**Background**

We clean the outside of office and apartment buildings and build our own field equipment. Access by cradle or rope is slow and puts people on the wall. We need a rope-hung facade washing robot with its hoisting gear, for glass and smooth, flat cladding.

**Goals**

- Serve buildings of 15 storeys, with a 45 m drop.
- Travel at any set speed from 3 to 15 m/min.
- Wash a strip at least 1.1 m wide on each drop.
- Leave no more than 1 m unwashed below the top of the parapet.
- Wash for 7 hours without recharging or changing anything.
- Use no more than 2 litres of water a minute.
- Carry our 19 litre water tank (200 mm diameter, 19 kg as we fill it) where the ground has no supply, without upsetting the way the machine hangs.

**Constraints**

- Hanging mass: 60 kg at most, without the tank.
- Roof equipment: no more than 25 kg per person in any lift. We have no crane.
- Stowed width: 2.1 m at most, to stand across our trucks. One person must be able to roll the machine on paving.
- Parapets: 250 to 430 mm thick, with eye anchors on the inner face.
- Supplies: 230 V single phase on the roof; water from the ground through 8 mm hose at up to 10 bar. No power cable may hang down the facade.
- No single failure of rope, winch or roof equipment may drop the machine.
- The operator must be able to stop everything by hand, and a lost control signal must do the same.
- It works outdoors in spray and detergent, and must not mark glass or coping.
- Volume: 50 a year. This is a mid-priced product: cost matters, but not before safety.
- The maker is a general fabrication and machining shop, with outside suppliers for castings, mouldings, rubber, foam, printed parts, electronics, plating and painting.

## Design

**What has to hang, and what may stay on the roof**

The hanging limit of 60 kg decides the layout first. A winch on the machine would add about 19 kg. My running total for the machine is 52 kg against an opening budget of 45 kg, so an onboard winch gives 71 kg and loses. The winch goes on the roof, where 230 V is available, and the washer carries only its brush drive and battery.

Next is what holds the brush to the glass. Fans would do it in wind, but even 150 W of them for 7 hours needs 1,050 Wh. A 33 Ah lead-acid battery gives about 28 Ah at 4 A, or 336 Wh, and weighs 9.7 kg. Even three more would put the machine over 80 kg. So there are no fans. Gravity and the lean of the rope must do the work, and this washer is for calm air only, which the buyer must still be asked about. A gust could still swing it into the glass, so the trolley carries a cup wind gauge with a siren, higher than the winch's drum and to the side of it. The wind at which it must sound is still to be worked out for 45 m of rope.

**Hanging the brush out in front of the rope**

The rope has to stay well clear of the wall while the brush touches it. I put the battery at the nose of a base tilted 30 degrees and hang everything from an inclined mast. The rope then falls 534 mm behind the brush axis. The battery sits 0.61 m behind the rope: 9.7 x 0.61 = 5.9 kg m. Brush and gearmotor, about 10.5 kg, stand about 0.51 m ahead: 5.4 kg m. Three pivot holes in the lug plates trim what is left. The tank lies plumb under the pivot as drawn, so full or empty it leaves the hang alone; each further hole puts it 17 mm off, and its saddles must then follow.

A mast without a strut is simpler, but the safety line decides against it. That line brakes at 2 kN and pulls 573 mm ahead of the mast's foot: 1,146 N m. On 40 x 40 x 1.5 tube, with a section modulus of 2,858 mm3, that is 400 MPa, well past the yield of 6061-T6. So a strut stands square on the base and two 4 mm plates tie it to the mast. The base is welded from 40 mm square 6061 tube: 1.5 mm wall in the legs, 2.5 in the rails and 3 in the bars under mast and strut. Where bolts cross these tubes, bonded liners stop the walls from being crushed.

**Pressing foam on glass**

With the jib fully out, the rope is plumb when the brush axis is 320 mm from the glass. The brush has a radius of 405 mm, so the fingers are bent by 85 mm. The jib can be pinned up to 200 mm further in, which makes the rope lean. On 10 m of rope that presses with 510 N x 0.2 / 10 = 10 N, and on 45 m with only 2.3 N. Whether that cleans the lowest storeys must be tried on dirty glass; if not, the jib needs more travel. Polyethylene discs of 440 mm at the brush's ends stop it from going in too deep.

Separate foam discs with gaps would leave streaks, so 153 strips, each 8 mm thick, lie face to face over 1,220 mm. Each drop is 910 mm along from the last, which leaves 310 mm of overlap. The strips slide onto a 30 mm square tube, and any of them can be changed. At 7,650 a year they justify a steel-rule die.

I estimate 20 N of pressing force at the top of the wall. With a friction coefficient of 1 that asks 20 x 0.32 = 6.4 N m of the brush. A 12 V, 90 W motor through a 30:1 worm box gives 0.48 x 30 x 0.65 = 9 N m at 60 rpm. With the jib fully in, 3.6 m of rope already asks that much (510 x 0.2 / 3.6 = 28 N), so how far in it may be pinned near the top must be worked out from the foam's stiffness. The far end runs in a self-aligning flange bearing, because a welded frame won't hold two bores in line.

Foam rollers on telescoping arms and one on the mast meet the wall if the machine yaws or pitches. The arms are 22 x 1.5 tube in 7075-T6: a 45 N push at the roller, 1.18 m out, gives 53 N m / 464 mm3 = 114 MPa, under the yield of about 500. The pin holes lie on top of the tube, where a push from the wall hardly strains it.

**Gripping the parapet instead of ballasting it**

A catch puts 2 kN on the roof gear 1.04 m outside the top wheels. Holding that with ballast 1 m behind them takes about 210 kg, which nobody will carry up. The trolley therefore grips the parapet with wheels on its top, inner face and outer face. Each parapet must first be checked for the pull of a catch. The outer wheels run 740 mm lower than the inner ones, so a catch gives 2,000 x 1.04 / 0.74 = 2.8 kN, or 143 kg on each of two wheels rated for 150. That is too little in hand for a catch, so they must be rated for twice the load, taken where they stand on the taller trolley: moved up to clear the brush, they bear more, as the 740 mm shrinks. The trolley's posts, longer and more heavily loaded, must be sized anew for a catch too.

The jib is 50 x 80 x 4 tube sliding in a 60 x 90 x 4 beam with 1 mm of play a side. The inner post bolts on in 10 mm steps to suit the parapet. The outer post slides up, so that the trolley can be lifted over.

At the top of the drop the rope fills the drum to a radius of 94 mm. Machine, full tank and hose together pull 736 N: 69 N m against the winch's rated 73. With the 41 Ah battery asked for below, machine and full tank weigh 73.4 kg (54.4 + 19). No supply hose hangs where the tank is needed, so that is 720 N, or 68 N m. It leaves 57 N (73 / 0.094 - 720), or 5.8 kg, for the pump, its battery and the regulator, but on estimated weights and without friction: the winch must be tried with the whole load on a full drum. On the first layer, 1,430 rpm through 36:1 and a 60 mm radius gives 15 m/min. The inverter sets lower speeds. A load pin, which is the sheave's axle, stops the winch above 90 kg.

The safety line has its own sheave, block and link on the machine, and its block is tied by a strop to its own building anchor. If the jib or the whole trolley lets go, the strop has to hold: the jerk as its slack runs out, over the coping's edge, is still to be worked out.

**Fifty a year**

Sawn and drilled tube, laser-cut 5052 plate and brake folds need no moulds. The shroud is 1 mm sheet in six flat facets, because folds are cheaper than rolling a curve at this volume; its embossed lugs stiffen the flats. The control box and lid are sintered in PA12. Gearmotor, bearing, wheels, castors, winch, safety line, radio and fittings are bought.

**Water, leads and stopping**

Five fan nozzles and one side nozzle take 0.3 l/min each at 3 bar. Lifting water 45 m costs 4.4 bar, so the pump needs about 7.4 bar plus the losses of hose and regulator, for which the 10 allowed leave 2.6. At the foot of the wall those 4.4 bar would reach the nozzles too, and 1.8 l/min would become 2.8 (1.8 x the root of 7.4 / 3). So a regulator stands on the machine's inlet and holds the nozzles at 3 bar. The supply hose hangs from a mesh grip on its own eye, so its weight never reaches the fittings. The motor lead runs along one rail and has an in-line plug. Leads to the control box lid lie in loops, so the lid lifts with everything connected. Either stop button, or a lost radio signal, drops both the brush relay and the winch contactor.

**Building and servicing it**

The base is welded and coated, then the liners are bonded in. The riveted shroud bolts between the legs. The finished brush lays into open slots in the cheeks from the wall side, and gearbox and bearing slide onto its ends. Control box, battery, strut, mast and rollers follow. To change foam, the two end brackets come off and the brush lifts out. On the roof, two people lift the bare trolley on by its carry bar, then hook the winch into its keyholes and clamp the wind gauge onto the carry bar.

**Check against the brief**

- 45 m drop: met; drum and safety line each hold 50 m.
- 3 to 15 m/min: 15 is met on the first layer; 3 with the drum full needs the motor at about 183 rpm under load, to be tested. A held motor speed gives 57% more on the full drum (94 / 60), so the inverter must correct for it, which isn't in the model yet.
- Strip of 1.1 m: met, 1,220 mm.
- 1 m unwashed at the top: missed. The rope gear stops the brush's contact about 1.5 m below the parapet, and that band is washed by hand. Beam and head must stand 0.6 m higher, which leaves 0.9 (1.5 - 0.6), at the cost of a taller and heavier trolley, with its outer wheels moved clear of the brush. Its hand holds, winch and safety-line crank must stay as low as now, so that nobody lifts or cranks overhead. Whoever washes by hand must be tied back to an anchor.
- 7 hours: missed once the battery ages, and the draw of 4 A is to be tested. 28 Ah / 4 A is exactly 7 when new, but 5.6 when worn to 80% (7 x 0.8). The battery must give 35 Ah at 4 A when new (28 / 0.8), to last until it has worn to 80%. That takes one sold as 41 Ah (33 x 35 / 28), with the hang trimmed to its weight and the tank moved along with the pivot. Where battery and pivot then go has to be worked out on the weighed machine.
- 2 l/min: met, 1.8 (6 x 0.3) at the 3 bar that the regulator holds from the top of the wall to its foot, and 1.9 at the 3.3 bar that it may reach.
- 19 litre tank: carried plumb under the pivot, with the hang to be tested. Feeding from it is missed: the machine has no pump, so the tank must bring its own pressure, and it lasts about 10 minutes. A 12 V pump must go between tank and spray bar. It must ride with the tank on a small battery of its own, changed at a refill, as the machine's has no charge to spare. Its place, and how a stop button or a lost signal cuts it off too, are still to be worked out.
- 60 kg hanging: estimated at 52, or 54.4 with the 41 Ah battery (9.7 x 35 / 28 = 12.1 kg), to be weighed with the pump, its battery and the regulator, which may add 5.6 (60 - 54.4).
- 25 kg a person: estimated at 18 each for the trolley and 19 for the winch, to be weighed. The taller trolley may gain 14 kg at most (2 x 25 - 36).
- 2.1 m stowed: met, 1,826 mm over the pushed-in arms.
- Rolling by one person: two wheels and two braked castors; to be tested.
- Parapets of 250 to 430 mm: met, 200 to 480.
- 230 V on the roof, no power cable on the wall: met. Water at up to 10 bar: with a 6 mm bore 45 m of hose takes about 1.5 of the 2.6 bar left, with 5 mm 3.6, so it must be 6; to be tested with the full length of hose.
- No drop after one failure: provided for; the base and trolley, softened beside their welds, must be worked out for a catch, then proved by a drop test.
- Hand stop and lost signal: to be tested.
- Spray, detergent and marking: non-marking tyres and foam; to be tested on glass and coping.
- Mid price: not costed.

The weak spots are light pressure at the foot of a tall wall, calm air only, and the beam's mouth. There a catch bears on the jib with about 4.4 kN (1,010 N m / 0.42 m + 2 kN), so the tubes' walls must be worked out for it, and that edge inspected after every catch.

The model that follows doesn't have the stronger outer wheels, the taller trolley, the 41 Ah battery, the tank's pump and the inverter's speed correction yet. We hold back its release until all of them are in, the wind gauge's limit is set and the open sums above are done.

design.py (build123d, millimetres) builds the pieces and their assembly, and ends with product, the parts list, where each made piece names the folder of its shop programs. Its other words: bodies: what moves as one, the first standing still; joins: how the copies of a body hold; joints: a tree, each at 0 in the pose drawn; stops: copies that meet at the end of a range; couples: gears, screws, belts and cables; followers: pushed along until they touch; cables: drawn only; order: each copy with the way it comes from, and how far; show: about six seconds of the product at work; stands: false if it is held, hung or bolted down; mounted: what a wall, door or bench holds; carries: the load of its use; yearly: how many are made in a year; spec: the ratings, loads, sizes and flows of such a product; drives: what moves each axis; tools: tool points with their payload; unit: two parts of one bought reducer or screw. Part 1 of 5:

FILE: design.py
"""Rope-hung facade washing robot: a battery-driven foam brush in a faceted shroud, hauled by a winch on a parapet trolley."""
import math

from build123d import *


# x points at the wall, y runs along the brush. On the base, u runs from the brush axis to the nose and w stands square on it.
BASE_TILT = 30
PLATE, PLATE_R = 4, 5  # brackets and their inner bend radius
SKIN, SKIN_R = 1, 2  # shroud, cheeks and tray
M4, M5, M6, M8, M10, M12 = 4.5, 5.5, 6.6, 9, 11, 13  # clearance holes, ISO 273
VENT = 5  # in tubes that are welded shut
DRAIN, POST_DRAIN, LEG_DRAIN = 6, 10, (-28, 13)  # at the low end of tubes that rain gets into: above a post's foot, and beside a leg's plug
RIVET_D, RIVET_HOLE, RIVET_LOOSE, PANEL_HOLE = 4, 4.2, 5, 6.5  # the sheet under the head has room for the scatter of folds and welds, the panel for heat too
LINER_OVER, LINER_WALL, LINER_BEVEL = 4, 1.5, 0.3  # where a bolt crosses a tube, a liner goes in through one wall and seats on the other
LINED = {d: d + LINER_OVER + 0.2 for d in (6, 8, 10, 12)}  # the liners' holes
RIB_GRIP = 0.08  # how far bought plugs, caps and bushes are drawn into their seats; their ribs and teeth stand further
TREAD_L, TREAD_W, TREAD_H, TREAD_PITCH = 24, 3, 1.4, 48  # the lugs of rolled tread plate are embossed

# Base frame
TUBE, WALL, RAIL_WALL, HEAVY_WALL = 40, 1.5, 2.5, 3  # the heavy bars take mast and strut, and the rails carry them
FRAME_W = -130  # middle plane of the tubes
FRAME_TOP, FRAME_LOW = FRAME_W + TUBE / 2, FRAME_W - TUBE / 2
LEG_Y, LEG_END = 680, -45
KNEE_U, TAPER = 530, 28
KNEE_BAR_U = 575
STRUT_U, NOSE_U, NOSE_L = 1125, 1480, 420
CHEEK_BOLT_U = (70, 220, 370)
TANK_D, TANK_W, SADDLE_Y = 200, 5, 220  # the optional 19 litre tank lies along the knee bar, plumb under the lifting pivot
SADDLE, SADDLE_HOOKS = [(485, 0), (510, -135), (670, -135), (690, -95)], [(510, -45), (650, -114)]  # its straps hook into the saddles
HOSE_EYE_U = (1290, 1340)  # one guides the machine's hose tail, the other carries the supply hose
GRIP_D, GRIP_FROM, GRIP_L, BAIL_D, SMALL_GEAR = 10, 45, 90, 2, 0.5  # the supply hose's mesh grip under the coupling; its hook and thimble are half the rope's
GRIP_COLLAR, HOSE_HELD = (16, 10), 7.6  # grip and sleeve squeeze the 8 mm hose to this
LEAD_CLIP_U, LEAD_D, LEAD_RISE = (1000, 850, 700), 7.5, 7  # the motor lead along the rail
COVER_T = 1.5  # nose plate and graphics panel
PANEL_U, SEAM_U = 426, 1084
PANEL_RIVET_U, NOSE_RIVET_U = (640, 780, 920, 1060), (1120, 1230, 1400)
LEG_RIVET_U = 445
INLET_U, INLET_Y, INLET_HOLE = 1262, 195, 14.5
GUARD_AT, GUARD_D, GUARD_L = (1246, -25, -52), 12, 120  # a rubber sleeve keeps the hose from chafing under the nose plate
HANDLE_D, HANDLE_SPAN, HANDLE_OUT, HANDLE_R, HANDLE_THREAD = 16, 160, 60, 26, 14
CASTOR_Y, CASTOR_D, CASTOR_W, CASTOR_TRAIL, CASTOR_DROP = 163, 150, 32, 55, 138

# Mast; s runs along it from its foot pivot, n square to it
PIVOT_W, MAST_ANGLE = -75, 62.5
MAST_FROM, MAST_TO = -20, 1165
FOOT_L, FOOT_T = 50, 8  # extruded angle; 85 MPa when the winch stalls or the lifeline catches
FOOT_BOLT = 26  # from the tube's side
SOCKET, SOCKET_WALL, SOCKET_TOP = 45, 2, 300
STRUT_FROM, STRUT_TO, STRUT_LOCK_W, STRUT_BOLT_W = 190, 520, 272, (465, 500)
LIFE_S, LIFE_N, LIFE_EAR = 705, 40, 16  # the lifeline ends between the strut plates, in the middle plane and above the centre of mass
LIFE_EYE_D, LIFE_EYE_T, LINK_PITCH, LINK_HOLE = 36, 8, 42, 20  # the link stays on the machine, and the lifeline's hook clips into it
EYE_SPACER = (22, 16.2, (TUBE - LIFE_EYE_T) / 2 - 0.2)  # outside, bore, length
GUSSET = [(616, 20), (616, -57), (634, -92), (785, -20), (785, 20), (LIFE_S + LIFE_EAR, LIFE_N + LIFE_EAR), (LIFE_S - LIFE_EAR, LIFE_N + LIFE_EAR)]
GUSSET_BOLT_S = (660, 750)
LUG = [(912, -20), (1036, -20), (1036, 20), (995, 102), (932, 102), (912, 20)]
LUG_BOLT_S, LIFT_S, LIFT_N = (935, 1013), 982, 80
LIFT_TRIM = (-40, -20, 0)  # each further hole for the pivot trims the hang by one degree
TRUNNION_X, TRUNNION_Y, TRUNNION_UP, TRUNNION_DOWN, TRUNNION_R, TRUNNION_THREAD = 32, 39, 60, 16, 3, 22
EYE_LOCK_Z = TRUNNION_UP - 9  # a set screw keeps the lifting eye from unscrewing
PIVOT_D, PIVOT_BORE, PIVOT_PLAY = 16, 10.2, 0.08
FORK_BOLT_S, FORK_FROM, FORK_KINKS, FORK_W, FORK_EYE = (1076, 1125), 1056, (1160, 1225), 36, 60
TOP_ROLLER_S, TOP_ROLLER_D, TOP_ROLLER_W, TOP_ROLLER_R = 1347, 275, 136, 60

# Shroud: six facets of a twelve-sided prism, and a lip on top
SHROUD_IN, SHROUD_L, LIP_X = 438, 1264, 8
SHROUD_OUT, CHEEK_Y = SHROUD_IN + SKIN, SHROUD_L / 2
FACET_STEP = 30
FACETS = range(120, 271, FACET_STEP)  # the way each facet looks, from +x toward +z
FACET_HALF = SHROUD_IN * math.tan(math.radians(FACET_STEP / 2))
FLANGE, SEAM_Y, SEAM_RIVETS = 25, 616, (-60, 60)
CHEEK_SPACER = (20, 7, LEG_Y - TUBE / 2 - CHEEK_Y)  # outside, bore, length
AXLE_SLOT = 56
TRIM_L, TRIM_Z = 390, 232  # on the cheeks' free edges
TRAY_X, TRAY_L, TRAY_RIM, TRAY_LIP, TRAY_BEND_X = 10, 1344, 45, 28, 124
TRAY_RIVET_X, TRAY_RIVET_Y = 60, (-370, -125, 125, 370)
FLAP_ANGLE, FLAP_W, FLAP_T, FLAP_FROM, FLAP_RIVET, FLAP_RIVET_Y = 52, 140, 1.5, 6, 17, range(-645, 646, 215)
STRIP_W, STRIP_T, FLAP_SQUEEZED = 22, 0.8, 1.2
WHEEL_AT, WHEEL_D, WHEEL_W, WHEEL_HUB, WHEEL_AXLE = (-136, -447), 240, 36, 44, 12
AXIS_Z = WHEEL_D / 2 - WHEEL_AT[1]  # the brush axis at the foot of a drop, where the wheels land
WHEEL_BOLTS = [(-90, -395), (-160, -365)]
AXLE_COLLAR = (26, 12.1, 30)  # outside, bore, length
AXLE_D, AXLE_WALL, AXLE_STUB_IN, AXLE_STUB_RIM, AXLE_STUB_PLAY = 20, 2, 40, 5, 0.15  # a tube between the brackets; the wheels splay 0.7 degrees under the machine
AXLE_HALF = CHEEK_Y - AXLE_STUB_RIM
WHEEL_Y = CHEEK_Y + PLATE + AXLE_COLLAR[2] + 0.5  # inner end of the hub
AXLE_STUB_OUT = WHEEL_Y + WHEEL_HUB + 6 - AXLE_HALF

# Spray bar of 1/2 inch schedule 80 pipe (ASTM D1785), drilled and tapped; the ports are ISO 228 G1/8 and G1/4
G18, G18_PITCH, G14, G14_PITCH = 9.73, 0.907, 13.16, 1.337
BAR_D, BAR_WALL, BAR_NEAR, BAR_FAR = 21.3, 3.7, -676, 620
FITTING_D, FITTING_BORE, FITTING_DEPTH, ADAPTOR_L = 27, 21.4, 18, 14
BAR_X, BAR_Z = 6, SHROUD_OUT + BAR_D / 2 + 3
NOZZLE_Y, NOZZLE_DIP, FEED_Y = range(-508, 509, 254), 35, 60
CLIP_Y, CLIP_REACH = (-570, -190, 190, 570), 22

# Side rollers on telescoping arms
BLOCK_X, BLOCK_L, BLOCK_T, BLOCK_H, BLOCK_R, SLEEVE_RISE, SLEEVE_PITCH = -88, 80, 28, 50.5, 6, 18.5, 40
SLEEVE_D, SLEEVE_WALL, SLEEVE_L, BLOCK_BORE = 30, 1.5, 1280, 30.3
SLEEVE_BORE = SLEEVE_D - 2 * SLEEVE_WALL
BUSH_L, BUSH_RIM, BUSH_PLAY, PLUNGER_HOLE = 125, 5, 0.4, 12.5
ARM_D, ARM_WALL, ARM_STROKE, ARM_STOPS, ARM_PIN_HOLE = 22, 1.5, 1000, 5, 7  # pushed in, the roller clears the side nozzle
RUN_BORE = 22.5  # guide bushes and roller hubs on the 22 mm tube
PLUG_L, PLUG_PLAY, PLUG_PIN = 30, 0.5, 4
ARM_COLLAR, CAP_T = (34, 22.2, 12), 3
HUB_D, HUB_L, ROLLER_BORE = 32, 140, 32.1
ROLLER_WALL, SIDE_HOLLOW, TOP_HOLLOW = 20, 245, 200  # each roller is two hollow halves
SIDE_ROLLER_D, SIDE_ROLLER_W, SIDE_ROLLER_R = 285, 130, 4
ARM_FROM = SLEEVE_L / 2 - BUSH_L
COLLAR_Y, STOP_PIN_Y = 1745, ARM_FROM - PLUG_L - ARM_STROKE - PLUG_PIN / 2
HUB_Y = COLLAR_Y + ARM_COLLAR[2] + 0.5
ARM_L = HUB_Y + HUB_L + 0.5 + ARM_COLLAR[2] - ARM_FROM
ARM_HOLES = [SEAM_Y - ARM_FROM + k * ARM_STROKE / (ARM_STOPS - 1) for k in range(ARM_STOPS)]
ARM_PINS = (PLUG_L / 2, COLLAR_Y + ARM_COLLAR[2] / 2 - ARM_FROM, ARM_L - ARM_COLLAR[2] / 2)  # plug, collar, cap
SPINDLE_L, SPINDLE_THREAD = HUB_L + 1, 20

# Brush
PATH, BRUSH_D = 1220, 810
STRIPS, FOAM_T = 153, 8  # the finger strips lie face to face, squeezed a little by the collars, so that fingers sweep the whole path
STRIP_PITCH = (PATH - FOAM_T) / (STRIPS - 1)
FINGERS, FINGER_STEP, FINGER_ROOT, FINGER_BOW = 3, 19, 12, 40  # side by side in each of a strip's two tufts, so that strips nest in the sheet
FINGER_W = (11, 9, 9)  # at root, middle and tip; a finger stands under its own weight
FINGER_HUB, HUB_NOTCH, TUFT_ANGLE = 60, 30, 165  # the hub goes on the core in steps of 30 degrees, so the tufts look 24 ways
END_DISC_D, END_DISC_T, END_DISC_R = 440, 4, 1  # the depth stop against the wall
CORE, CORE_WALL, CORE_L = 30, 2, 1225
STUB_D, STUB_FROM, STUB_PINS, STUB_PIN_D, STUB_HOLLOW = 25.6, 560, (572, 598), 6, (18, 52)
BRUSH_COLLAR = (45, 25.8, 12)
BRACKET_Y, BRACKET_W, BRACKET_TOP, BRACKET_BOLT, BRACKET_HOLE = 708, 86, 62, 22, 36
GEARBOX_L, GEARBOX_BORE, GEARBOX_PCD, WORM_OFFSET, WORM_RATIO = 58, 14, 65, 30, 30  # worm box NMRV 030
WORM_HUB_D, WORM_HUB_L, SPIGOT_D, SPIGOT_H = 25, 63, 55, 2
HUB_PROUD = (WORM_HUB_L - GEARBOX_L) / 2  # the end washer and the stub's shoulder clamp the hollow shaft, clear of the case
MOTOR_D, MOTOR_FROM, MOTOR_TO = 84, 55, 215
KEY, KEY_L, KEY_DEPTH = 5, 25, 3  # DIN 6885 A
BEARING_BORE, BEARING_BOLTS = 20, 90  # UCFL204
SHAFT_PLAY, STUB_THREAD = 0.03, 16
DRIVE_SHOULDER = BRACKET_Y + HUB_PROUD - WORM_HUB_L - STUB_FROM
DRIVE_STUB_L = DRIVE_SHOULDER + WORM_HUB_L - 1
IDLE_SHOULDER, IDLE_STUB_L = 68, 147
KEY_Z = DRIVE_SHOULDER + WORM_HUB_L / 2

# Battery and control box
BATTERY, BATTERY_U = (131, 196, 160), 1305  # 33 Ah in 20 hours, which is 28 Ah at 4 A
POLE_D, BOOT_D, BOOT_H, BOOT_REACH = 14, 22, 12, 23  # a rubber boot covers each pole, its bolt and its terminal
DECK_T, DECK_RIM, STRAP_W, STRAP_FOOT, PAD_T = 2, 22, 30, 28, 10
DECK_TOP = FRAME_TOP + DECK_T
STRAP_HALF, STRAP_H = BATTERY[0] / 2 + 1.5, BATTERY[2] + PAD_T - 3  # it squeezes the pad
STRAP_BOLT, CLINCH_HOLE, CLINCH_BODY = BATTERY[0] / 2 + 18, 8.7, (11, 4)
BOX, BOX_WALL, BOX_U, BOX_Y, BOX_EARS = (150, 110, 105), 3, 1250, -165, (172, 88)
LID_T, LID_SCREWS, POST = 4, (136, 96), 7
GASKET_T, GASKET_SET, LID_BOSS = 3, 2, 7  # the lid's bosses stop the squeeze at a third
GLAND_Y, GLAND_Z, GLAND_HOLE = (-27, 0, 27), 58, 16.2  # battery lead, charging socket, motor lead
STOP_AT, TOGGLE_AT, MAIN_AT, POT_AT = (42, 0), (-30, 22), (2, -24), (-40, -20)
STOP_HOLE, TOGGLE_HOLE, POT_HOLE = 22.3, 12.3, 7.3  # IEC 60947-5-1 for the stop button
BOARD, BOARD_SCREWS, BOARD_Z = (110, 74, 1.6), (100, 64), 10
BOARD_PLUGS = {"battery": (-38, -28), "charger": (-38, -12), "motor": (-38, 27), "main": (-21, -28)}
POT_PLUG, STOP_PLUG = (35, 29), (31, -29)
RADIO, RADIO_AT = (12, 40, 30), (48, 0)  # the receiver stands on the board; its aerial works through the nylon
LOOP_R, LOOP_Z = 30, 42  # each lead to the lid lies in a turn above the plugs, so that the lid lifts 120 mm with all plugged in
MOTOR_PLUG_U, MOTOR_PLUG_L, MOTOR_PLUG_D, MOTOR_PLUG_RISE = 450, 80, 16, 13  # clipped to the inside of the leg

# Rope and roof trolley, with heights from the parapet's top
ROPE_D, DROP = 4.8, 45000
BALL_D, BALL_RISE = 88, 480  # striker above the trunnion's pivot
PARAPET_Z, WALL_X, PARAPET_T, PARAPET_H, STEP = 4950, 320, 300, 960, 910
TOP_WHEEL_X = WALL_X + 60
# The trolley goes onto the parapet tied back, without its winch, with the jib right in and the outer post pinned up. It then weighs 36 kg, which two people lift
# by the carry bar 140 mm over the top, and stands on its two rows of top wheels. The post is let down and pinned, the winch hooked on, and the jib set, all from the roof.
BEAM_H, BEAM_W, BEAM_WALL, BEAM_FROM, BEAM_TO = 90, 60, 4, -70, 1095  # beam, inner post and the outer post's sleeve
JIB_H, JIB_W, JIB_FROM, JIB_TO = 80, 50, -510, 350  # jib, outer post and wheel bars; jib and post slide with 1 mm a side, for raw sections and the pull of the welds
JIB_PIN_X, JIB_STOP_X, JIB_STEP, JIB_TRAVEL = 285, 325, 50, 200
STOP_PIN_D, STOP_PIN_L, STOP_SLOT = 10, 100, 14  # a spring pin keeps jib and post captive; the jib's runs in the beam's slots, and is its grip
LOCK_PIN_D, LOCK_PIN_TIP, LOCK_PIN_HOLE, LOCK_HANDLE = 10, 10, 10.1, (40, 15, 15)
CARRY_X, CARRY_D, CARRY_WALL, CARRY_L = 420, 30, 2, 600  # over the centre of mass as it is lifted
GAUGE_AT, GAUGE_RISE, CUP_REACH = 560, 300, 50  # the wind gauge goes on the carry bar after the lift; its cups turn higher than the winch's drum
TRACK, WHEEL_BAR_L, WHEEL_BAR_WALL = 480, 540, 2.5
TROLLEY_WHEEL_D, TROLLEY_WHEEL_W, TROLLEY_WHEEL_HUB, TROLLEY_RIM = 150, 50, 53, 126
TYRE_D, TYRE_W, TYRE_HUB, TYRE_RIM, WHEEL_SPACER = 260, 85, 75, 100, (28, 20.2, 15)  # 3.00-4
BEAM_LOW = (TROLLEY_WHEEL_D + JIB_H) / 2
BEAM_Z = BEAM_LOW + BEAM_H / 2
OUTER_X, INNER_X = WALL_X - TYRE_D / 2, WALL_X + PARAPET_T + TROLLEY_WHEEL_D / 2
OUTER_POST_L, INNER_POST_L = 890, 150
POST_SLEEVE_UP, POST_SLEEVE_DOWN, POST_PIN_UP, POST_HEAD = 220, 100, 200, 25  # from the beam's underside; the post's head stands above the sleeve
POST_TRAVEL, POST_RAISED = OUTER_POST_L - POST_SLEEVE_DOWN, 780
KNEE_PLATE = [(-170, 75), (-170, 15), (-55, -92), (55, -92), (75, 15), (75, 75), (55, 182), (-55, 182)]  # from the beam's underside at the outer post
JAW_PLATE = [(-38, -95), (38, -95), (160, 20), (160, 72), (-38, 72)]  # from the top of the inner post
JAW_POST_BOLTS, JAW_BOLTS, JAW_VERNIER = (15, 78), (-20, 100), (0, 20, 40)
JAW_HOLES = range(585, 1006, 30)  # with the plates' three pairs of holes, the inner post is set in steps of 10 for parapets of 200 to 480
BRAKE_L, BRAKE_PAD, BRAKE_GAP, BRAKE_PITCH, BRAKE_NUT = 130, (32, 14), 3, 1.5, (13, 19, 1.6, 19)  # the rivet nut's body, flange, its height, length
PIN_D, PIN_HOLE, PIN_END_PLAY, PIN_HEAD, PIN_TOMMY = 19.92, 20.1, 0.6, (30, 10), 5
PIN_SHANK, PIN_SHANK_L, PIN_THREAD_L = 12, 24, 21
PIN_HOLLOW, PIN_HOLLOW_END = 12, -30  # drilled out from the head, for less to lift
PIN_SEAT, PIN_WASHER = JIB_W - WHEEL_BAR_WALL, (24, 13, 2.5)
SHEAVE_D, SHEAVE_ROPE_R, SHEAVE_W, SHEAVE_RISE, SHEAVE_BORE = 124, 55, 49, 110, 16.25
SHEAVE_RIM, SHEAVE_HUB = 18, 32  # the lifeline passes beside the rim and under the hub
LIFE_D, LIFE_SHEAVE_D, LIFE_ROPE_R, LIFE_GROOVE_D, LIFE_GROOVE_Y, LIFE_KEEPERS = 3, 74, 32, 4, -11, (90, 180)
GROOVE_D, GROOVE_FLARE = 5, 45
KEEPER_ANGLES, KEEPER_GAP = (90, 135, 180), 1.5  # three sleeves cover the rope's wrap, a third of its diameter off the rim
HEAD_BOLT_X, LIFELINE_X, LOAD_PIN_HOLE = (-485, -310), -660, 16.2  # a catch of 2 kN puts 3.2 kN on the outer bolt
HEAD_NOTCH = (45, 65)  # behind the sheave's axle, above the jib's middle: the plates end there, as the lifeline runs out sideways to its block
LOAD_PIN_D, LOAD_PIN_FLAT, LOAD_ANGLE = 30, 11, 135  # the flat on its head stands square to its measuring axis, which is the rope's resultant
LOCK_PLATE, LOCK_PLATE_BOLTS, LOCK_PLATE_PLAY = (22, 60), 36, 0.1  # an axle holder after DIN 15058 lies against that flat
SWITCH_AT, SWITCH_BOLTS, LEVER_DROP, LEVER_LOOP = (-350, -80), 30, 60, 26  # from the beam's middle line
TRIP, OVERRUN = 10, 70  # how far the ball lifts the lever until the switch opens, and may lift it; the winch stops within 55 mm
WINCH_X, WINCH_PLATE, WINCH_PLATE_X, WINCH_BOLTS, EARTH_AT, PENDANT_AT = 560, (490, 176), 700, (170, 130), (135, 60), (280, 40)
STUD_D, STUD_L, STUD_HEAD, STUD_THREAD, KEYHOLE = 10, 4.5, (16, 7), 13, (10.5, 17, 20)  # slot, eye, length; the rope pulls the winch's two studs home
WINCH_SCREW_L = 16  # two hand screws then hold its back down
ARREST_AT, ARREST_BOLTS, ARREST_RISE = (840, -65), 130, 36  # the lifeline block stands behind the winch, where its crank is reached and its weight balances the jib
DRUM_RISE, DRUM_R, DRUM_W, DRUM_FLANGE = 130, 60, 65, 210  # 50 m of rope in eight layers; it runs off 1.7 degrees at most, 2 with the jib in
WINCH_RATIO, TIEBACK_X = 36, 1065
TIEBACK_BIGHT = (-100, 0, 250)  # under and before its anchor: the tieback's slack for a whole step along the parapet


def cos(angle):
    return math.cos(math.radians(angle))


def sin(angle):
    return math.sin(math.radians(angle))


def tan(angle):
    return math.tan(math.radians(angle))


def polar(radius, angle):
    return radius * cos(angle), radius * sin(angle)


def corners(size):
    return [(a * size[0] / 2, b * size[1] / 2) for a in SIDES for b in SIDES]


def facing(origin, z, x=None):
    """A place at origin whose own z points along z."""
    return Plane(origin, x_dir=x, z_dir=z).location


def rail_y(u):
    """Half the width of the base between the rails' middles."""
    return LEG_Y - (u - KNEE_U) * tan(TAPER)


def side_view(u, w):
    """A point of the base as x and z from the brush axis."""
    return w * sin(BASE_TILT) - u * cos(BASE_TILT), w * cos(BASE_TILT) + u * sin(BASE_TILT)


def along_mast(u, w):
    """A point of the base as s and n."""
    du, dw = u - NOSE_U, w - PIVOT_W
    return dw * sin(MAST_ANGLE) - du * cos(MAST_ANGLE), dw * cos(MAST_ANGLE) + du * sin(MAST_ANGLE)


def facet(angle):
    """The outside of a shroud facet: x across it, y along the brush, z outward."""
    return Rot(0, 90 - angle, 0) * Pos(0, 0, SHROUD_OUT)


X, Y, Z = Vector(1, 0, 0), Vector(0, 1, 0), Vector(0, 0, 1)
UP, DOWN = (Align.CENTER, Align.CENTER, Align.MIN), (Align.CENTER, Align.CENTER, Align.MAX)
SIDES = (1, -1)
GUSSET_BOLTS = [(s, 0) for s in GUSSET_BOLT_S] + [along_mast(STRUT_U, w) for w in STRUT_BOLT_W]
FOOT_BOLTS = [(u, s * (tube / 2 + FOOT_BOLT)) for u, tube in ((NOSE_U, TUBE), (STRUT_U, SOCKET)) for s in SIDES]
NOSE_RIVETS = [(u, s * rail_y(u)) for u in NOSE_RIVET_U for s in SIDES]
PANEL_RIVETS = [(u, s * rail_y(u)) for u in PANEL_RIVET_U for s in SIDES] + [(LEG_RIVET_U, s * LEG_Y) for s in SIDES]
LID_SPOTS = corners(LID_SCREWS) + [(0, s * LID_SCREWS[1] / 2) for s in SIDES]
HOSE_EYES = [(u, -rail_y(u)) for u in HOSE_EYE_U]
BOX_BOLTS = [(BOX_U + u, BOX_Y + y) for u, y in corners(BOX_EARS)]
NOSE_HOLES = {RIVET_LOOSE: NOSE_RIVETS, M5: BOX_BOLTS, M8: FOOT_BOLTS + HOSE_EYES, M12: [(NOSE_U, s * CASTOR_Y) for s in SIDES], INLET_HOLE: [(INLET_U, INLET_Y)]}
CHEEK_BOLTS = [side_view(u, FRAME_W) for u in CHEEK_BOLT_U] + WHEEL_BOLTS
SEAM_SPOTS = [(a, x) for a in FACETS for x in SEAM_RIVETS] + [(90, -25)]  # facet, and place across it
ROPE_X = side_view(NOSE_U, PIVOT_W)[0] + LIFT_S * cos(MAST_ANGLE - BASE_TILT) - LIFT_N * sin(MAST_ANGLE - BASE_TILT)
TANK_U = (TANK_W * sin(BASE_TILT) - ROPE_X) / cos(BASE_TILT)
SHEAVE_X = ROPE_X + SHEAVE_ROPE_R
LIFE_SHEAVE_AT = (LIFELINE_X + LIFE_ROPE_R, BEAM_H / 2 + PLATE + ARREST_RISE - LIFE_ROPE_R)
LINERS = {"Small liner": (6, TUBE, WALL), "Frame liner": (8, TUBE, WALL), "Foot liner": (8, TUBE, HEAVY_WALL),
          "Castor liner": (12, TUBE, HEAVY_WALL), "Beam liner": (10, JIB_W, BEAM_WALL), "Handle liner": (6, TUBE, HEAVY_WALL),
          "Rail liner": (8, TUBE, RAIL_WALL), "Tieback liner": (12, BEAM_W, BEAM_WALL)}  # bolt, the tube's width, its wall
LINED_TUBES = {  # liner, its places along the tube, the side that it goes in from
    "Leg": [("Frame liner", (BRACKET_BOLT, -BRACKET_BOLT), Z), ("Small liner", CHEEK_BOLT_U, -Y)],
    "Strut bar": [("Foot liner", [y for u, y in FOOT_BOLTS if u == STRUT_U], Z)],
    "Nose bar": [("Foot liner", [y for u, y in FOOT_BOLTS if u == NOSE_U], Z), ("Castor liner", (CASTOR_Y, -CASTOR_Y), -Z),
                 ("Handle liner", (HANDLE_SPAN / 2, -HANDLE_SPAN / 2), Y)],
    "Rail": [("Rail liner", [(u - KNEE_U) / cos(TAPER) for u in HOSE_EYE_U], Z)],  # both rails are one piece; in the near one the liners only close the tube
    "Mast": [("Frame liner", (0, *LUG_BOLT_S), Z), ("Small liner", GUSSET_BOLT_S + FORK_BOLT_S, Z)],
    "Strut": [("Frame liner", [STRUT_LOCK_W - STRUT_FROM], Y), ("Small liner", [w - STRUT_FROM for w in STRUT_BOLT_W], Z)],
    "Jib": [("Beam liner", HEAD_BOLT_X, Y)],
    "Beam": [("Tieback liner", [TIEBACK_X], -Y)],
}


# ---------------------------------------------------------------- features that many pieces share

def drill(d, spots, way, depth=None):
    """Holes of diameter d: right through along way, or depth deep from each spot."""
    with Locations(*[facing(spot, way) for spot in spots]):
        Cylinder(d / 2, depth or 400, align=UP if depth else Align.CENTER, mode=Mode.SUBTRACT)


def tapped(d, pitch, spot, way, depth):
    """A blind thread at its major diameter, and the core hole that runs on under it."""
    drill(d, [spot], way, depth)
    drill(round(d - pitch, 1), [spot], way, depth + 3 * pitch)


def pierce(d, spots):
    """Round holes in the sketch in hand."""
    with Locations(*spots):
        Circle(d / 2, mode=Mode.SUBTRACT)


def rod(d, z0, z1, at=Location(), mode=Mode.ADD):
    with Locations(at * Pos(0, 0, z0)):
        Cylinder(d / 2, z1 - z0, align=UP, mode=mode)


def slab(x, y, z, mode=Mode.ADD):
    """A block between two values on each axis."""
    with Locations((x[0], y[0], z[0])):
        Box(x[1] - x[0], y[1] - y[0], z[1] - z[0], align=Align.MIN, mode=mode)


def hexagon(flats, z0, z1, at=Location(), mode=Mode.ADD):
    with BuildSketch(Plane(at).offset(z0)) as outline:
        RegularPolygon(flats / 2, 6, major_radius=False)
    extrude(outline.sketch, z1 - z0, mode=mode)


def end_edges(builder):
    groups = builder.edges().group_by(Axis.Z)
    return groups[0] + groups[-1]


def box_tube(x0, x1, w=TUBE, h=TUBE, wall=WALL, mitres=(0, 0)):
    """Box section along x; a mitre moves its cut by tan(mitre) * y."""
    with BuildSketch() as plan:
        a, b = (w / 2 * tan(m) for m in mitres)
        Polygon((x0 - a, -w / 2), (x1 - b, -w / 2), (x1 + b, w / 2), (x0 + a, w / 2), align=None)
    extrude(plan.sketch, h / 2, both=True)
    slab((x0 - w, x1 + w), (wall - w / 2, w / 2 - wall), (wall - h / 2, h / 2 - wall), Mode.SUBTRACT)


def liner_holes(tube):
    """The liner's size in the wall that it goes in by, the bolt's in the wall that it seats on."""
    for piece, places, side in LINED_TUBES[tube]:
        d, spots = LINERS[piece][0], [(x, 0, 0) for x in places]
        drill(d + LINER_OVER - 2 * LINER_WALL, spots, side)
        drill(LINED[d], spots, side, TUBE)


def folded(points, t, r, plane):
    """Section of a folded sheet: one face runs through points, the metal lies to their left, inner radius r."""
    line = [Vector(*p) for p in points]
    ways = [(b - a).normalized() for a, b in zip(line, line[1:])]
    lefts = [Vector(-v.Y, v.X) for v in ways]
    back = [p + (a + b) * (t / (1 + a.dot(b))) for p, a, b in zip(line, lefts[:1] + lefts, lefts + lefts[-1:])]
    section = Face(Wire.make_polygon(line + back[::-1]))
    for k in range(1, len(line) - 1):
        left_turn = ways[k - 1].cross(ways[k]).Z > 0
        for corner, radius in ((line[k], r + t * left_turn), (back[k], r + t * (not left_turn))):
            section = section.fillet_2d(radius, [section.vertices().sort_by_distance(corner)[0]])
    return plane * section


def tread_grid(x0, y0, columns, rows, keep=lambda x, y: True):
    """Middles and angles of tread lugs, laid crosswise in turn about (x0, y0)."""
    grid = [(x0 + (i - (columns - 1) / 2) * TREAD_PITCH, y0 + (j - (rows - 1) / 2) * TREAD_PITCH, 45 if (i + j) % 2 else 135) for i in range(columns) for j in range(rows)]
    return [Pos(x, y) * Rot(0, 0, angle) for x, y, angle in grid if keep(x, y)]


def clear_of(spots, x, y, gap=28):
    return all(math.hypot(x - a, y - b) > gap for a, b in spots)


def emboss(places, t):
    """Raises a tread lug with 45 degree walls at each place on a sheet of thickness t."""
    lug = Solid.make_loft([Wire.make_rect(TREAD_L + 2 * TREAD_H, TREAD_W + 2 * TREAD_H), Wire.make_rect(TREAD_L, TREAD_W, Plane.XY.offset(TREAD_H))], ruled=True)
    lug = Solid(Shell([Face(face.outer_wire()) for face in lug.faces()]))
    add([lug.moved(place) for place in places])
    add([lug.moved(place * Pos(0, 0, -t)) for place in places], mode=Mode.SUBTRACT)


def ring(outside, bore, length, edge=0.5):
    """A plain turned ring along z, with its edges broken."""
    with BuildPart() as piece:
        rod(outside, 0, length)
        drill(bore, [(0, 0, 0)], Z, length)
        if edge:
            chamfer(end_edges(piece), edge)
    return piece.part


def set_collar(outside, bore, length):
    """A ring with a tapped cross hole for an M6 set screw."""
    with BuildPart() as collar:
        add(ring(outside, bore, length))
        drill(6, [(0, 0, length / 2)], X, outside)
    return collar.part


# ---------------------------------------------------------------- base

def make_leg():
    """Both legs are one piece turned over, so the rivet's hole and the drain go right through."""
    with BuildPart() as leg:
        box_tube(LEG_END, KNEE_U, mitres=(0, TAPER / 2))
        liner_holes("Leg")
        drill(RIVET_HOLE, [(LEG_RIVET_U, 0, 0)], Z)
        drill(DRAIN, [LEG_DRAIN], Z)
    return leg.part


RAIL_L = (NOSE_U - TUBE / 2 - KNEE_U) / cos(TAPER)


def make_rail():
    with BuildPart() as rail:
        box_tube(0, RAIL_L, wall=RAIL_WALL, mitres=(-TAPER / 2, -TAPER))
        drill(RIVET_HOLE, [((u - KNEE_U) / cos(TAPER), 0, 0) for u in PANEL_RIVET_U + NOSE_RIVET_U], Z)
        liner_holes("Rail")
    return rail.part


def cross_half(u):
    """Half the length of a bar between the rails."""
    return rail_y(u) - TUBE / 2 / cos(TAPER)


def make_knee_bar():
    with BuildPart() as bar:
        box_tube(-cross_half(KNEE_BAR_U), cross_half(KNEE_BAR_U), mitres=(-TAPER, TAPER))
        drill(VENT, [(0, 0, 0)], Y)
    return bar.part


def make_strut_bar():
    with BuildPart() as bar:
        box_tube(-cross_half(STRUT_U), cross_half(STRUT_U), wall=HEAVY_WALL, mitres=(-TAPER, TAPER))
        liner_holes("Strut bar")
    return bar.part


def make_nose_bar():
    with BuildPart() as bar:
        box_tube(-NOSE_L / 2, NOSE_L / 2, wall=HEAVY_WALL)
        liner_holes("Nose bar")
    return bar.part


def liner(d, width, wall):
    with BuildPart() as piece:
        rod(d + LINER_OVER, 0, width - wall)
        chamfer(end_edges(piece), LINER_BEVEL)
        drill(d + LINER_OVER - 2 * LINER_WALL, [(0, 0, 0)], Z)
    return piece.part


def make_small_liner():
    return liner(*LINERS["Small liner"])


def make_frame_liner():
    return liner(*LINERS["Frame liner"])


def make_foot_liner():
    return liner(*LINERS["Foot liner"])


def make_castor_liner():
    return liner(*LINERS["Castor liner"])


def make_handle_liner():
    return liner(*LINERS["Handle liner"])


def make_rail_liner():
    return liner(*LINERS["Rail liner"])


def make_tank_saddle():
    """Drawn in u and w; its notch sits over the knee bar."""
    with BuildPart() as saddle:
        with BuildSketch() as plan:
            Polygon(*SADDLE, (TANK_U, TANK_W), align=None)
            pierce(TANK_D, [(TANK_U, TANK_W)])
            fillet(plan.vertices(), 5)
            with Locations((KNEE_BAR_U, FRAME_W)):
                Rectangle(TUBE + 0.5, TUBE, mode=Mode.SUBTRACT)
            pierce(M10, SADDLE_HOOKS)
        extrude(amount=PLATE)
    return saddle.part


def make_handle():
    with BuildPart() as handle:
        half = HANDLE_SPAN / 2
        with BuildLine(Plane.XZ):
            FilletPolyline((-half, 0), (-half, HANDLE_OUT), (half, HANDLE_OUT), (half, 0), radius=HANDLE_R)
        with BuildSketch(Plane((-half, 0, 0))):
            Circle(HANDLE_D / 2)
        sweep()
        for s in SIDES:
            tapped(6, 1, (s * half, 0, 0), Z, HANDLE_THREAD)
    return handle.part


def cover_y(u):
    """Half the width of the covers under the base, which end just inside the rails' outer edges."""
    return rail_y(u) + 14


def nose_tread():
    holes = [spot for spots in NOSE_HOLES.values() for spot in spots]
    grid = tread_grid((SEAM_U + NOSE_U + TUBE / 2) / 2, 0, 8, 16, lambda u, y: abs(y) < cover_y(u) - 24 and clear_of(holes, u, y, 30))
    return [place * Rot(180, 0, 0) for place in grid]


def make_nose_plate():
    """Its outside, with the tread, is z = 0 and looks down."""
    front = NOSE_U + TUBE / 2
    with BuildPart() as plate:
        with BuildSketch():
            half = [(SEAM_U, cover_y(SEAM_U)), (front - TUBE, cover_y(front - TUBE)), (front, cover_y(front - TUBE))]
            Polygon(*[(u, -y) for u, y in half], *half[::-1], align=None)
            for d, spots in NOSE_HOLES.items():
                pierce(d, spots)
        extrude(amount=COVER_T)
        emboss(nose_tread(), COVER_T)
    return plate.part


def make_graphics_panel():
    with BuildPart() as panel:
        with BuildSketch() as plan:
            half = [(PANEL_U, cover_y(KNEE_U)), (KNEE_U, cover_y(KNEE_U)), (SEAM_U - 1, cover_y(SEAM_U - 1))]
            Polygon(*[(u, -y) for u, y in half], *half[::-1], align=None)
            fillet(plan.vertices(), 3)
            pierce(PANEL_HOLE, PANEL_RIVETS)
        extrude(amount=COVER_T)
    return panel.part


def make_battery_tray():
    """A channel from the strut bar to the nose bar, under the four foot angles."""
    half = BATTERY[1] / 2 + SKIN_R + DECK_T
    with BuildPart() as tray:
        section = folded([(-half, DECK_RIM), (-half, 0), (half, 0), (half, DECK_RIM)], DECK_T, SKIN_R, Plane.YZ.offset(STRUT_U - TUBE / 2 - BATTERY_U))
        extrude(section, NOSE_U - STRUT_U + TUBE, dir=X)
        drill(M8, [(u - BATTERY_U, y, 0) for u, y in FOOT_BOLTS], Z)
        drill(CLINCH_HOLE, [(s * STRAP_BOLT, 0, 0) for s in SIDES], Z)
    return tray.part


def make_battery_strap():
    half = STRAP_HALF
    with BuildPart() as strap:
        line = [(-half - STRAP_FOOT, 0), (-half, 0), (-half, STRAP_H), (half, STRAP_H), (half, 0), (half + STRAP_FOOT, 0)]
        extrude(folded(line, DECK_T, SKIN_R, Plane.XZ), STRAP_W / 2, both=True)
        drill(M6, [(s * STRAP_BOLT, 0, 0) for s in SIDES], Z)
    return strap.part


def make_battery_pad():
    with BuildPart() as pad:
        with BuildSketch():
            RectangleRounded(BATTERY[0] - 15, STRAP_W, 3)
        extrude(amount=PAD_T)
    return pad.part


# ---------------------------------------------------------------- mast

def make_foot_angle():
    """Its upright lies against the tube on y = 0."""
    with BuildPart() as foot:
        with BuildSketch(Plane.YZ):
            Rectangle(FOOT_L, FOOT_T, align=Align.MIN)
            Rectangle(FOOT_T, FOOT_L, align=Align.MIN)
        extrude(amount=TUBE / 2, both=True)
        drill(M8, [(0, FOOT_BOLT, 0)], Z)
        drill(M8, [(0, 0, PIVOT_W - DECK_TOP)], Y)
    return foot.part


def make_mast():
    with BuildPart() as mast:
        box_tube(MAST_FROM, MAST_TO)
        liner_holes("Mast")
    return mast.part


def make_strut_socket():
    with BuildPart() as socket:
        box_tube(MAST_FROM, SOCKET_TOP - PIVOT_W, SOCKET, SOCKET, SOCKET_WALL)
        drill(M8, [(0, 0, 0)], Z)
        drill(M8, [(STRUT_LOCK_W - PIVOT_W, 0, 0)], Y)
    return socket.part


def make_strut():
    with BuildPart() as strut:
        box_tube(0, STRUT_TO - STRUT_FROM)
        liner_holes("Strut")
    return strut.part


def make_strut_plate():
    with BuildPart() as plate:
        with BuildSketch() as plan:
            Polygon(*GUSSET, align=None)
            fillet(plan.vertices(), 4)
            pierce(M6, GUSSET_BOLTS)
            pierce(M10, [(LIFE_S, LIFE_N)])
        extrude(amount=PLATE)
    return plate.part


def make_lug_plate():
    with BuildPart() as plate:
        with BuildSketch() as plan:
            Polygon(*LUG, align=None)
            fillet(plan.vertices(), 8)
            pierce(M8, [(s, 0) for s in LUG_BOLT_S])
            pierce(M10, [(LIFT_S + trim, LIFT_N) for trim in LIFT_TRIM])
        extrude(amount=PLATE)
    return plate.part


def make_trunnion():
    """Swings on the pivot sleeve (along y) and takes the DIN 580 M10 lifting eye."""
    with BuildPart() as block:
        with BuildSketch(Plane.XZ):
            with Locations((0, (TRUNNION_UP - TRUNNION_DOWN) / 2)):
                RectangleRounded(TRUNNION_X, TRUNNION_UP + TRUNNION_DOWN, TRUNNION_R)
            pierce(PIVOT_D, [(0, 0)])
        extrude(amount=TRUNNION_Y / 2, both=True)
        chamfer(block.edges().filter_by(GeomType.CIRCLE).filter_by(lambda e: e.is_closed), 0.5)
        tapped(10, 1.5, (0, 0, TRUNNION_UP), -Z, TRUNNION_THREAD)
        drill(6, [(0, 0, EYE_LOCK_Z)], X, TRUNNION_X)
    return block.part


def make_pivot_sleeve():
    return ring(PIVOT_D - PIVOT_PLAY, PIVOT_BORE, TUBE)


def make_eye_spacer():
    return ring(*EYE_SPACER)


def make_lifeline_link():
    """Swings on its sleeve at the origin."""
    with BuildPart() as link:
        with BuildSketch():
            SlotCenterPoint((0, LINK_PITCH / 2), (0, 0), LIFE_EYE_D)
            pierce(PIVOT_D + 0.3, [(0, 0)])
            pierce(LINK_HOLE, [(0, LINK_PITCH)])
        extrude(amount=LIFE_EYE_T)
    return link.part


def make_fork_blade():
    """x runs along the mast from the roller's axle; z = 0 lies on the mast's side."""
    out = (SPINDLE_L - TUBE) / 2
    start, first, second = (s - TOP_ROLLER_S for s in (FORK_FROM, *FORK_KINKS))
    with BuildPart() as blade:
        extrude(folded([(start, 0), (first, 0), (second, out), (0, out)], PLATE, PLATE_R, Plane.XZ), FORK_W / 2, both=True)
        rod(FORK_EYE, out, out + PLATE)
        drill(M8, [(0, 0, 0)], Z)
        drill(M6, [(s - TOP_ROLLER_S, 0, 0) for s in FORK_BOLT_S], Z)
    return blade.part


def make_roller_spindle():
    with BuildPart() as spindle:
        rod(ARM_D, 0, SPINDLE_L)
        chamfer(end_edges(spindle), 0.5)
        tapped(8, 1.25, (0, 0, 0), Z, SPINDLE_THREAD)
        tapped(8, 1.25, (0, 0, SPINDLE_L), -Z, SPINDLE_THREAD)
    return spindle.part


def make_roller_hub():
    return ring(HUB_D, RUN_BORE, HUB_L)


def roller_half(d, width, shoulder, hollow):
    """It is glued to its twin on z = 0."""
    with BuildPart() as half:
        rod(d, 0, width / 2)
        fillet(half.edges().sort_by(Axis.Z)[-1], shoulder)
        drill(ROLLER_BORE, [(0, 0, 0)], Z)
        drill(hollow, [(0, 0, 0)], Z, width / 2 - ROLLER_WALL)
        chamfer(half.edges().group_by(Axis.Z)[0].sort_by(SortBy.RADIUS)[0], 0.5)
    return half.part


def make_top_roller_half():
    return roller_half(TOP_ROLLER_D, TOP_ROLLER_W, TOP_ROLLER_R, TOP_HOLLOW)


# ---------------------------------------------------------------- shroud

def shroud_corners(apothem):
    """The folds, from the top lip round to the free lower edge."""
    return [polar(apothem / cos(FACET_STEP / 2), a + FACET_STEP / 2) for a in (90, *FACETS)]


def shroud_tread():
    """Four rows on each facet; the lowest is left smooth under the drip tray, the lip under the spray bar."""
    places = [facet(a) * p for a in FACETS[:-1] for p in tread_grid(0, 0, 4, 25)]
    places += [facet(FACETS[-1]) * p for p in tread_grid(0, 0, 4, 25, lambda x, y: x > 0)]
    return places + [facet(90) * p for p in tread_grid(0, 0, 4, 25, lambda x, y: x < -TREAD_PITCH)]


def make_shroud():
    with BuildPart() as shroud:
        extrude(folded([*shroud_corners(SHROUD_IN)[::-1], (LIP_X, SHROUD_IN)], SKIN, SKIN_R, Plane.XZ), CHEEK_Y, both=True)
        with Locations(*[facet(a) * Pos(x, s * SEAM_Y) for a, x in SEAM_SPOTS for s in SIDES]):
            Cylinder(RIVET_LOOSE / 2, 10, mode=Mode.SUBTRACT)
        drill(RIVET_HOLE, [(TRAY_RIVET_X, y, -SHROUD_IN) for y in TRAY_RIVET_Y], Z)
        drill(M6, [(BLOCK_X, s * SEAM_Y, SHROUD_IN) for s in SIDES] + [(BAR_X - CLIP_REACH, y, SHROUD_IN) for y in CLIP_Y], Z)
        emboss(shroud_tread(), SKIN)
    return shroud.part


def cheek_tread():
    lanes = [side_view(u, FRAME_W + w) for u in CHEEK_BOLT_U for w in (16, 32)]  # where the spacers slide in behind the legs

    def keep(x, y):
        inside = all(x * cos(a) + y * sin(a) < SHROUD_IN - 26 for a in (90, *FACETS))
        edge = (LIP_X + FACET_HALF) / 2 - y * (FACET_HALF - LIP_X) / (2 * SHROUD_IN)
        bracket = math.hypot(x - WHEEL_AT[0], y - WHEEL_AT[1]) < 120
        return inside and x < edge - 20 and not bracket and not (x > -48 and abs(y) < 46) and clear_of(CHEEK_BOLTS + lanes, x, y)
    return tread_grid(-3.5 * TREAD_PITCH, 0, 11, 17, keep)


def make_near_cheek():
    """Seen from the side, with its outside on z = 0; seven flanges fold in under the shroud."""
    flat = SHROUD_IN - SKIN - SKIN_R
    with BuildPart() as cheek:
        with BuildSketch():
            Polygon((LIP_X, flat), *shroud_corners(flat), align=None)
            with Locations((FACET_HALF, 0)):
                SlotCenterToCenter(2 * FACET_HALF, AXLE_SLOT, mode=Mode.SUBTRACT)
            pierce(M6, CHEEK_BOLTS)
        extrude(amount=-SKIN)
        for angle in (90, *FACETS):
            across = Plane(Rot(0, 0, angle) * Plane.XZ.offset(4 - FACET_HALF).location)
            section = folded([(SHROUD_IN, -FLANGE), (SHROUD_IN, 0), (flat - 1, 0)], SKIN, SKIN_R, across)
            extrude(section, FACET_HALF + (LIP_X if angle == 90 else FACET_HALF) - 8, dir=across.z_dir)
        with Locations(*[Rot(-90, 0, 0) * facet(a) * Pos(x, CHEEK_Y - SEAM_Y) for a, x in SEAM_SPOTS]):
            Cylinder(RIVET_HOLE / 2, 10, mode=Mode.SUBTRACT)
        drill(M6, [(BLOCK_X, SHROUD_IN, SEAM_Y - CHEEK_Y)], Y)
        emboss(cheek_tread(), SKIN)
    return cheek.part


def make_far_cheek():
    return mirror(make_near_cheek(), Plane.XY)


def make_cheek_spacer():
    return ring(*CHEEK_SPACER, 0)


LIP = Pos(TRAY_BEND_X, 0, 0) * Rot(0, FLAP_ANGLE, 0)  # underside of the drip tray's lip


def make_drip_tray():
    """Its underside is z = 0; the ends stand up and the lip hangs toward the wall."""
    with BuildPart() as tray:
        half, flat = TRAY_L / 2, TRAY_BEND_X - 6
        extrude(folded([(-half, TRAY_RIM), (-half, 0), (half, 0), (half, TRAY_RIM)], SKIN, SKIN_R, Plane.YZ.offset(TRAY_X)), flat - TRAY_X, dir=X)
        tip = (TRAY_BEND_X + TRAY_LIP * cos(FLAP_ANGLE), -TRAY_LIP * sin(FLAP_ANGLE))
        extrude(folded([(flat - 1, 0), (TRAY_BEND_X, 0), tip], SKIN, SKIN_R, Plane.XZ), half - 6, both=True)
        drill(RIVET_LOOSE, [(TRAY_RIVET_X, y, 0) for y in (*TRAY_RIVET_Y, SEAM_Y, -SEAM_Y)], Z)
        with Locations(*[LIP * Pos(FLAP_RIVET, y) for y in FLAP_RIVET_Y]):
            Cylinder(RIVET_HOLE / 2, 10, mode=Mode.SUBTRACT)
    return tray.part


def flap_strip(width, t):
    with BuildPart() as strip:
        with BuildSketch():
            with Locations((FLAP_FROM + width / 2, 0)):
                RectangleRounded(width, TRAY_L, 2)
            pierce(RIVET_HOLE, [(FLAP_RIVET, y) for y in FLAP_RIVET_Y])
        extrude(amount=t)
    return strip.part


def make_splash_flap():
    return flap_strip(FLAP_W, FLAP_T)


def make_clamp_strip():
    return flap_strip(STRIP_W, STRIP_T)


def make_wheel_bracket():
    with BuildPart() as bracket:
        with BuildSketch():
            Polygon(WHEEL_AT, *WHEEL_BOLTS, align=None)
            offset(amount=15)
            pierce(M6, WHEEL_BOLTS)
            pierce(WHEEL_AXLE + 0.3, [WHEEL_AT])
        extrude(amount=PLATE)
    return bracket.part


def make_wheel_axle():
    with BuildPart() as axle:
        rod(AXLE_D, -AXLE_HALF, AXLE_HALF)
        drill(AXLE_D - 2 * AXLE_WALL, [(0, 0, -AXLE_HALF)], Z, 2 * AXLE_HALF)
    return axle.part


AXLE_SHANK = AXLE_D - 2 * AXLE_WALL - AXLE_STUB_PLAY


def make_axle_stub():
    """Bonded into the axle tube; the wheel bracket stands between its rim and the collar."""
    with BuildPart() as piece:
        rod(AXLE_SHANK, -AXLE_STUB_IN, 0)
        rod(AXLE_D, 0, AXLE_STUB_RIM)
        rod(WHEEL_AXLE, AXLE_STUB_RIM, AXLE_STUB_OUT)
        chamfer(end_edges(piece), 0.5)
    return piece.part


def make_axle_collar():
    return set_collar(*AXLE_COLLAR)


NOZZLE_WAY = Vector(cos(NOZZLE_DIP), 0, -sin(NOZZLE_DIP))

def make_spray_bar():
    with BuildPart() as bar:
        rod(BAR_D, BAR_NEAR, BAR_FAR, facing((0, 0, 0), Y, -X))
        drill(BAR_D - 2 * BAR_WALL, [(0, BAR_NEAR, 0)], Y, BAR_FAR - BAR_NEAR)
        drill(G18, [(0, y, 0) for y in NOZZLE_Y], NOZZLE_WAY, BAR_D)
        drill(G18, [(0, FEED_Y, 0)], Z, BAR_D)
    return bar.part


# ---------------------------------------------------------------- side arms

def make_sleeve_block():
    """Holds both sleeves: one by the index plunger's M12 x 1.5 nose, the other by a set screw."""
    with BuildPart() as block:
        with BuildSketch(Plane.XZ):
            with Locations((0, BLOCK_H / 2)):
                RectangleRounded(BLOCK_L, BLOCK_H, BLOCK_R)
            pierce(BLOCK_BORE, [(s * SLEEVE_PITCH / 2, SLEEVE_RISE) for s in SIDES])
        extrude(amount=BLOCK_T / 2, both=True)
        chamfer(block.edges().filter_by(GeomType.CIRCLE).filter_by(lambda e: e.is_closed), 0.5)
        drill(M6, [(0, 0, 0)], Z)
        drill(12, [(-SLEEVE_PITCH / 2, 0, SLEEVE_RISE)], Z, BLOCK_H)
        drill(6, [(SLEEVE_PITCH / 2, 0, SLEEVE_RISE)], Z, BLOCK_H)
    return block.part


def make_sleeve():
    with BuildPart() as sleeve:
        rod(SLEEVE_D, -SLEEVE_L / 2, SLEEVE_L / 2)
        drill(SLEEVE_BORE, [(0, 0, -SLEEVE_L / 2)], Z, SLEEVE_L)
        drill(PLUNGER_HOLE, [(0, 0, SEAM_Y)], Y, SLEEVE_D)
        drill(PLUG_PIN, [(0, 0, STOP_PIN_Y)], Y)
    return sleeve.part


def make_guide_bush():
    """Slips into the sleeve, where the plunger's nose holds it."""
    with BuildPart() as bush:
        rod(SLEEVE_BORE - BUSH_PLAY, -BUSH_L, 0)
        rod(SLEEVE_D, 0, BUSH_RIM)
        drill(RUN_BORE, [(0, 0, 0)], Z)
        chamfer(end_edges(bush), 0.5)
        drill(PLUNGER_HOLE, [(0, 0, SEAM_Y - SLEEVE_L / 2)], Y, SLEEVE_D)
    return bush.part


def make_arm():
    with BuildPart() as arm:
        add(ring(ARM_D, ARM_D - 2 * ARM_WALL, ARM_L, 0))
        drill(ARM_PIN_HOLE, [(0, 0, z) for z in ARM_HOLES], Y, ARM_D)
        drill(PLUG_PIN, [(0, 0, z) for z in ARM_PINS], Y)
    return arm.part


PLUG_SHANK = ARM_D - 2 * ARM_WALL - 0.25


def make_slide_plug():
    """Guides the arm's inner end in the sleeve, and stops against the guide bush and the sleeve's pin."""
    with BuildPart() as plug:
        rod(SLEEVE_BORE - PLUG_PLAY, -PLUG_L, 0)
        rod(PLUG_SHANK, 0, PLUG_L)
        chamfer(end_edges(plug), 0.5)
        drill(PLUG_PIN, [(0, 0, PLUG_L / 2)], Y)
    return plug.part


def make_arm_collar():
    with BuildPart() as piece:
        add(ring(*ARM_COLLAR))
        drill(PLUG_PIN, [(0, 0, ARM_COLLAR[2] / 2)], Y)
    return piece.part


def make_arm_cap():
    """Pinned over the arm's end, so that the roller can't fall."""
    outside, bore, depth = ARM_COLLAR
    with BuildPart() as cap:
        rod(outside, 0, depth + CAP_T)
        drill(bore, [(0, 0, 0)], Z, depth + 1)
        chamfer(end_edges(cap), 0.5)
        drill(PLUG_PIN, [(0, 0, depth / 2)], Y)
    return cap.part


def make_side_roller_half():
    return roller_half(SIDE_ROLLER_D, SIDE_ROLLER_W, SIDE_ROLLER_R, SIDE_HOLLOW)


# ---------------------------------------------------------------- brush

def make_brush_core():
    with BuildPart() as core:
        box_tube(-CORE_L / 2, CORE_L / 2, CORE, CORE, CORE_WALL)
        drill(STUB_PIN_D, [(s * y, 0, 0) for y in STUB_PINS for s in SIDES], Y)
    return core.part


def stub(shoulder, length, journal):
    """The part that both axle stubs share: a hollow shank, pinned in the core, and a journal."""
    with BuildPart() as piece:
        rod(STUB_D, 0, shoulder)
        chamfer(end_edges(piece), 0.5)
        rod(journal - SHAFT_PLAY, shoulder, length)
        chamfer(piece.edges().group_by(Axis.Z)[-1], 0.5)
        drill(STUB_HOLLOW[0], [(0, 0, 0)], Z, STUB_HOLLOW[1])
        drill(STUB_PIN_D, [(0, 0, y - STUB_FROM) for y in STUB_PINS], Y)
    return piece.part


KEY_FLOOR = GEARBOX_BORE / 2 - KEY_DEPTH


def make_drive_stub():
    with BuildPart() as piece:
        add(stub(DRIVE_SHOULDER, DRIVE_STUB_L, GEARBOX_BORE))
        with BuildSketch(Plane((0, KEY_FLOOR, KEY_Z), x_dir=Z, z_dir=Y)):
            SlotOverall(KEY_L, KEY)
        extrude(amount=KEY, mode=Mode.SUBTRACT)
        tapped(6, 1, (0, 0, DRIVE_STUB_L), -Z, STUB_THREAD)
    return piece.part


def make_idle_stub():
    return stub(IDLE_SHOULDER, IDLE_STUB_L, BEARING_BORE)


def finger():
    """One finger along x; it is bowed, so that it trails more toward the tip."""
    spine = [(FINGER_ROOT, 0), ((FINGER_ROOT + BRUSH_D / 2) / 2, -FINGER_BOW), (BRUSH_D / 2, 0)]
    leading, trailing = ([(x, y + s * w / 2) for (x, y), w in zip(spine, FINGER_W)] for s in (-1, 1))
    return Face(Wire([Edge.make_three_point_arc(*leading), Edge.make_line(leading[-1], trailing[-1]), Edge.make_three_point_arc(*trailing[::-1]), Edge.make_line(trailing[0], leading[0])]))


def make_finger_strip():
    """A hub with two tufts of fingers; the square core drives it by the corners of its twelve-pointed bore."""
    with BuildPart() as strip:
        with BuildSketch():
            Circle(FINGER_HUB / 2)
            with Locations(*[Rot(0, 0, 90 + s * TUFT_ANGLE / 2) for s in SIDES]), GridLocations(0, FINGER_STEP, 1, FINGERS):
                add(finger())
            for angle in range(0, 90, HUB_NOTCH):
                Rectangle(CORE, CORE, rotation=angle, mode=Mode.SUBTRACT)
        extrude(amount=FOAM_T)
    return strip.part


END_DISC_HOLE, END_DISC_RELIEF = CORE + 0.4, 8
END_DISC_SEAT, END_DISC_BORE = (CORE_L - PATH) / 2, STUB_D + 0.4


def make_spacer_disc():
    """The core's end sits in a square pocket, and the collar holds the pocket's floor against it."""
    with BuildPart() as disc:
        with BuildSketch():
            Circle(END_DISC_D / 2)
            Circle(END_DISC_BORE / 2, mode=Mode.SUBTRACT)
        extrude(amount=END_DISC_T)
        with BuildSketch():
            Rectangle(END_DISC_HOLE, END_DISC_HOLE)
            with GridLocations(END_DISC_HOLE, END_DISC_HOLE, 2, 2):
                Circle(END_DISC_RELIEF / 2)
        extrude(amount=END_DISC_SEAT, mode=Mode.SUBTRACT)
        fillet(disc.edges().filter_by(GeomType.CIRCLE).group_by(SortBy.RADIUS)[-1], END_DISC_R)
    return disc.part


def make_brush_collar():
    return set_collar(*BRUSH_COLLAR)


def axle_bracket(bore):
    """Stands on the leg's end; z runs inward along the brush axis from the upright's inner face."""
    with BuildPart() as bracket:
        line = [(BRACKET_TOP, -PLATE), (FRAME_TOP, -PLATE), (FRAME_TOP, BRACKET_Y - LEG_Y + TUBE / 2)]
        extrude(folded(line[::-1], PLATE, PLATE_R, Plane.YZ), BRACKET_W / 2, both=True)
        fillet(bracket.edges().filter_by(Axis.Z).group_by(Axis.Y)[-1], 6)
        drill(bore, [(0, 0, 0)], Z)
        drill(M8, [(s * BRACKET_BOLT, 0, BRACKET_Y - LEG_Y) for s in SIDES], Y)
    return bracket.part


GEARBOX_BOLTS = [polar(GEARBOX_PCD / 2, a) for a in (45, 135, 225, 315)]


def make_motor_bracket():
    """The bore takes the gearbox's spigot; the four bolts pass through notches in its rim."""
    with BuildPart() as bracket:
        add(axle_bracket(SPIGOT_D + 0.3))
        with BuildSketch():
            for angle in (45, 135):
                SlotCenterToCenter(GEARBOX_PCD, M6, rotation=angle)
        extrude(amount=-PLATE, mode=Mode.SUBTRACT)
    return bracket.part
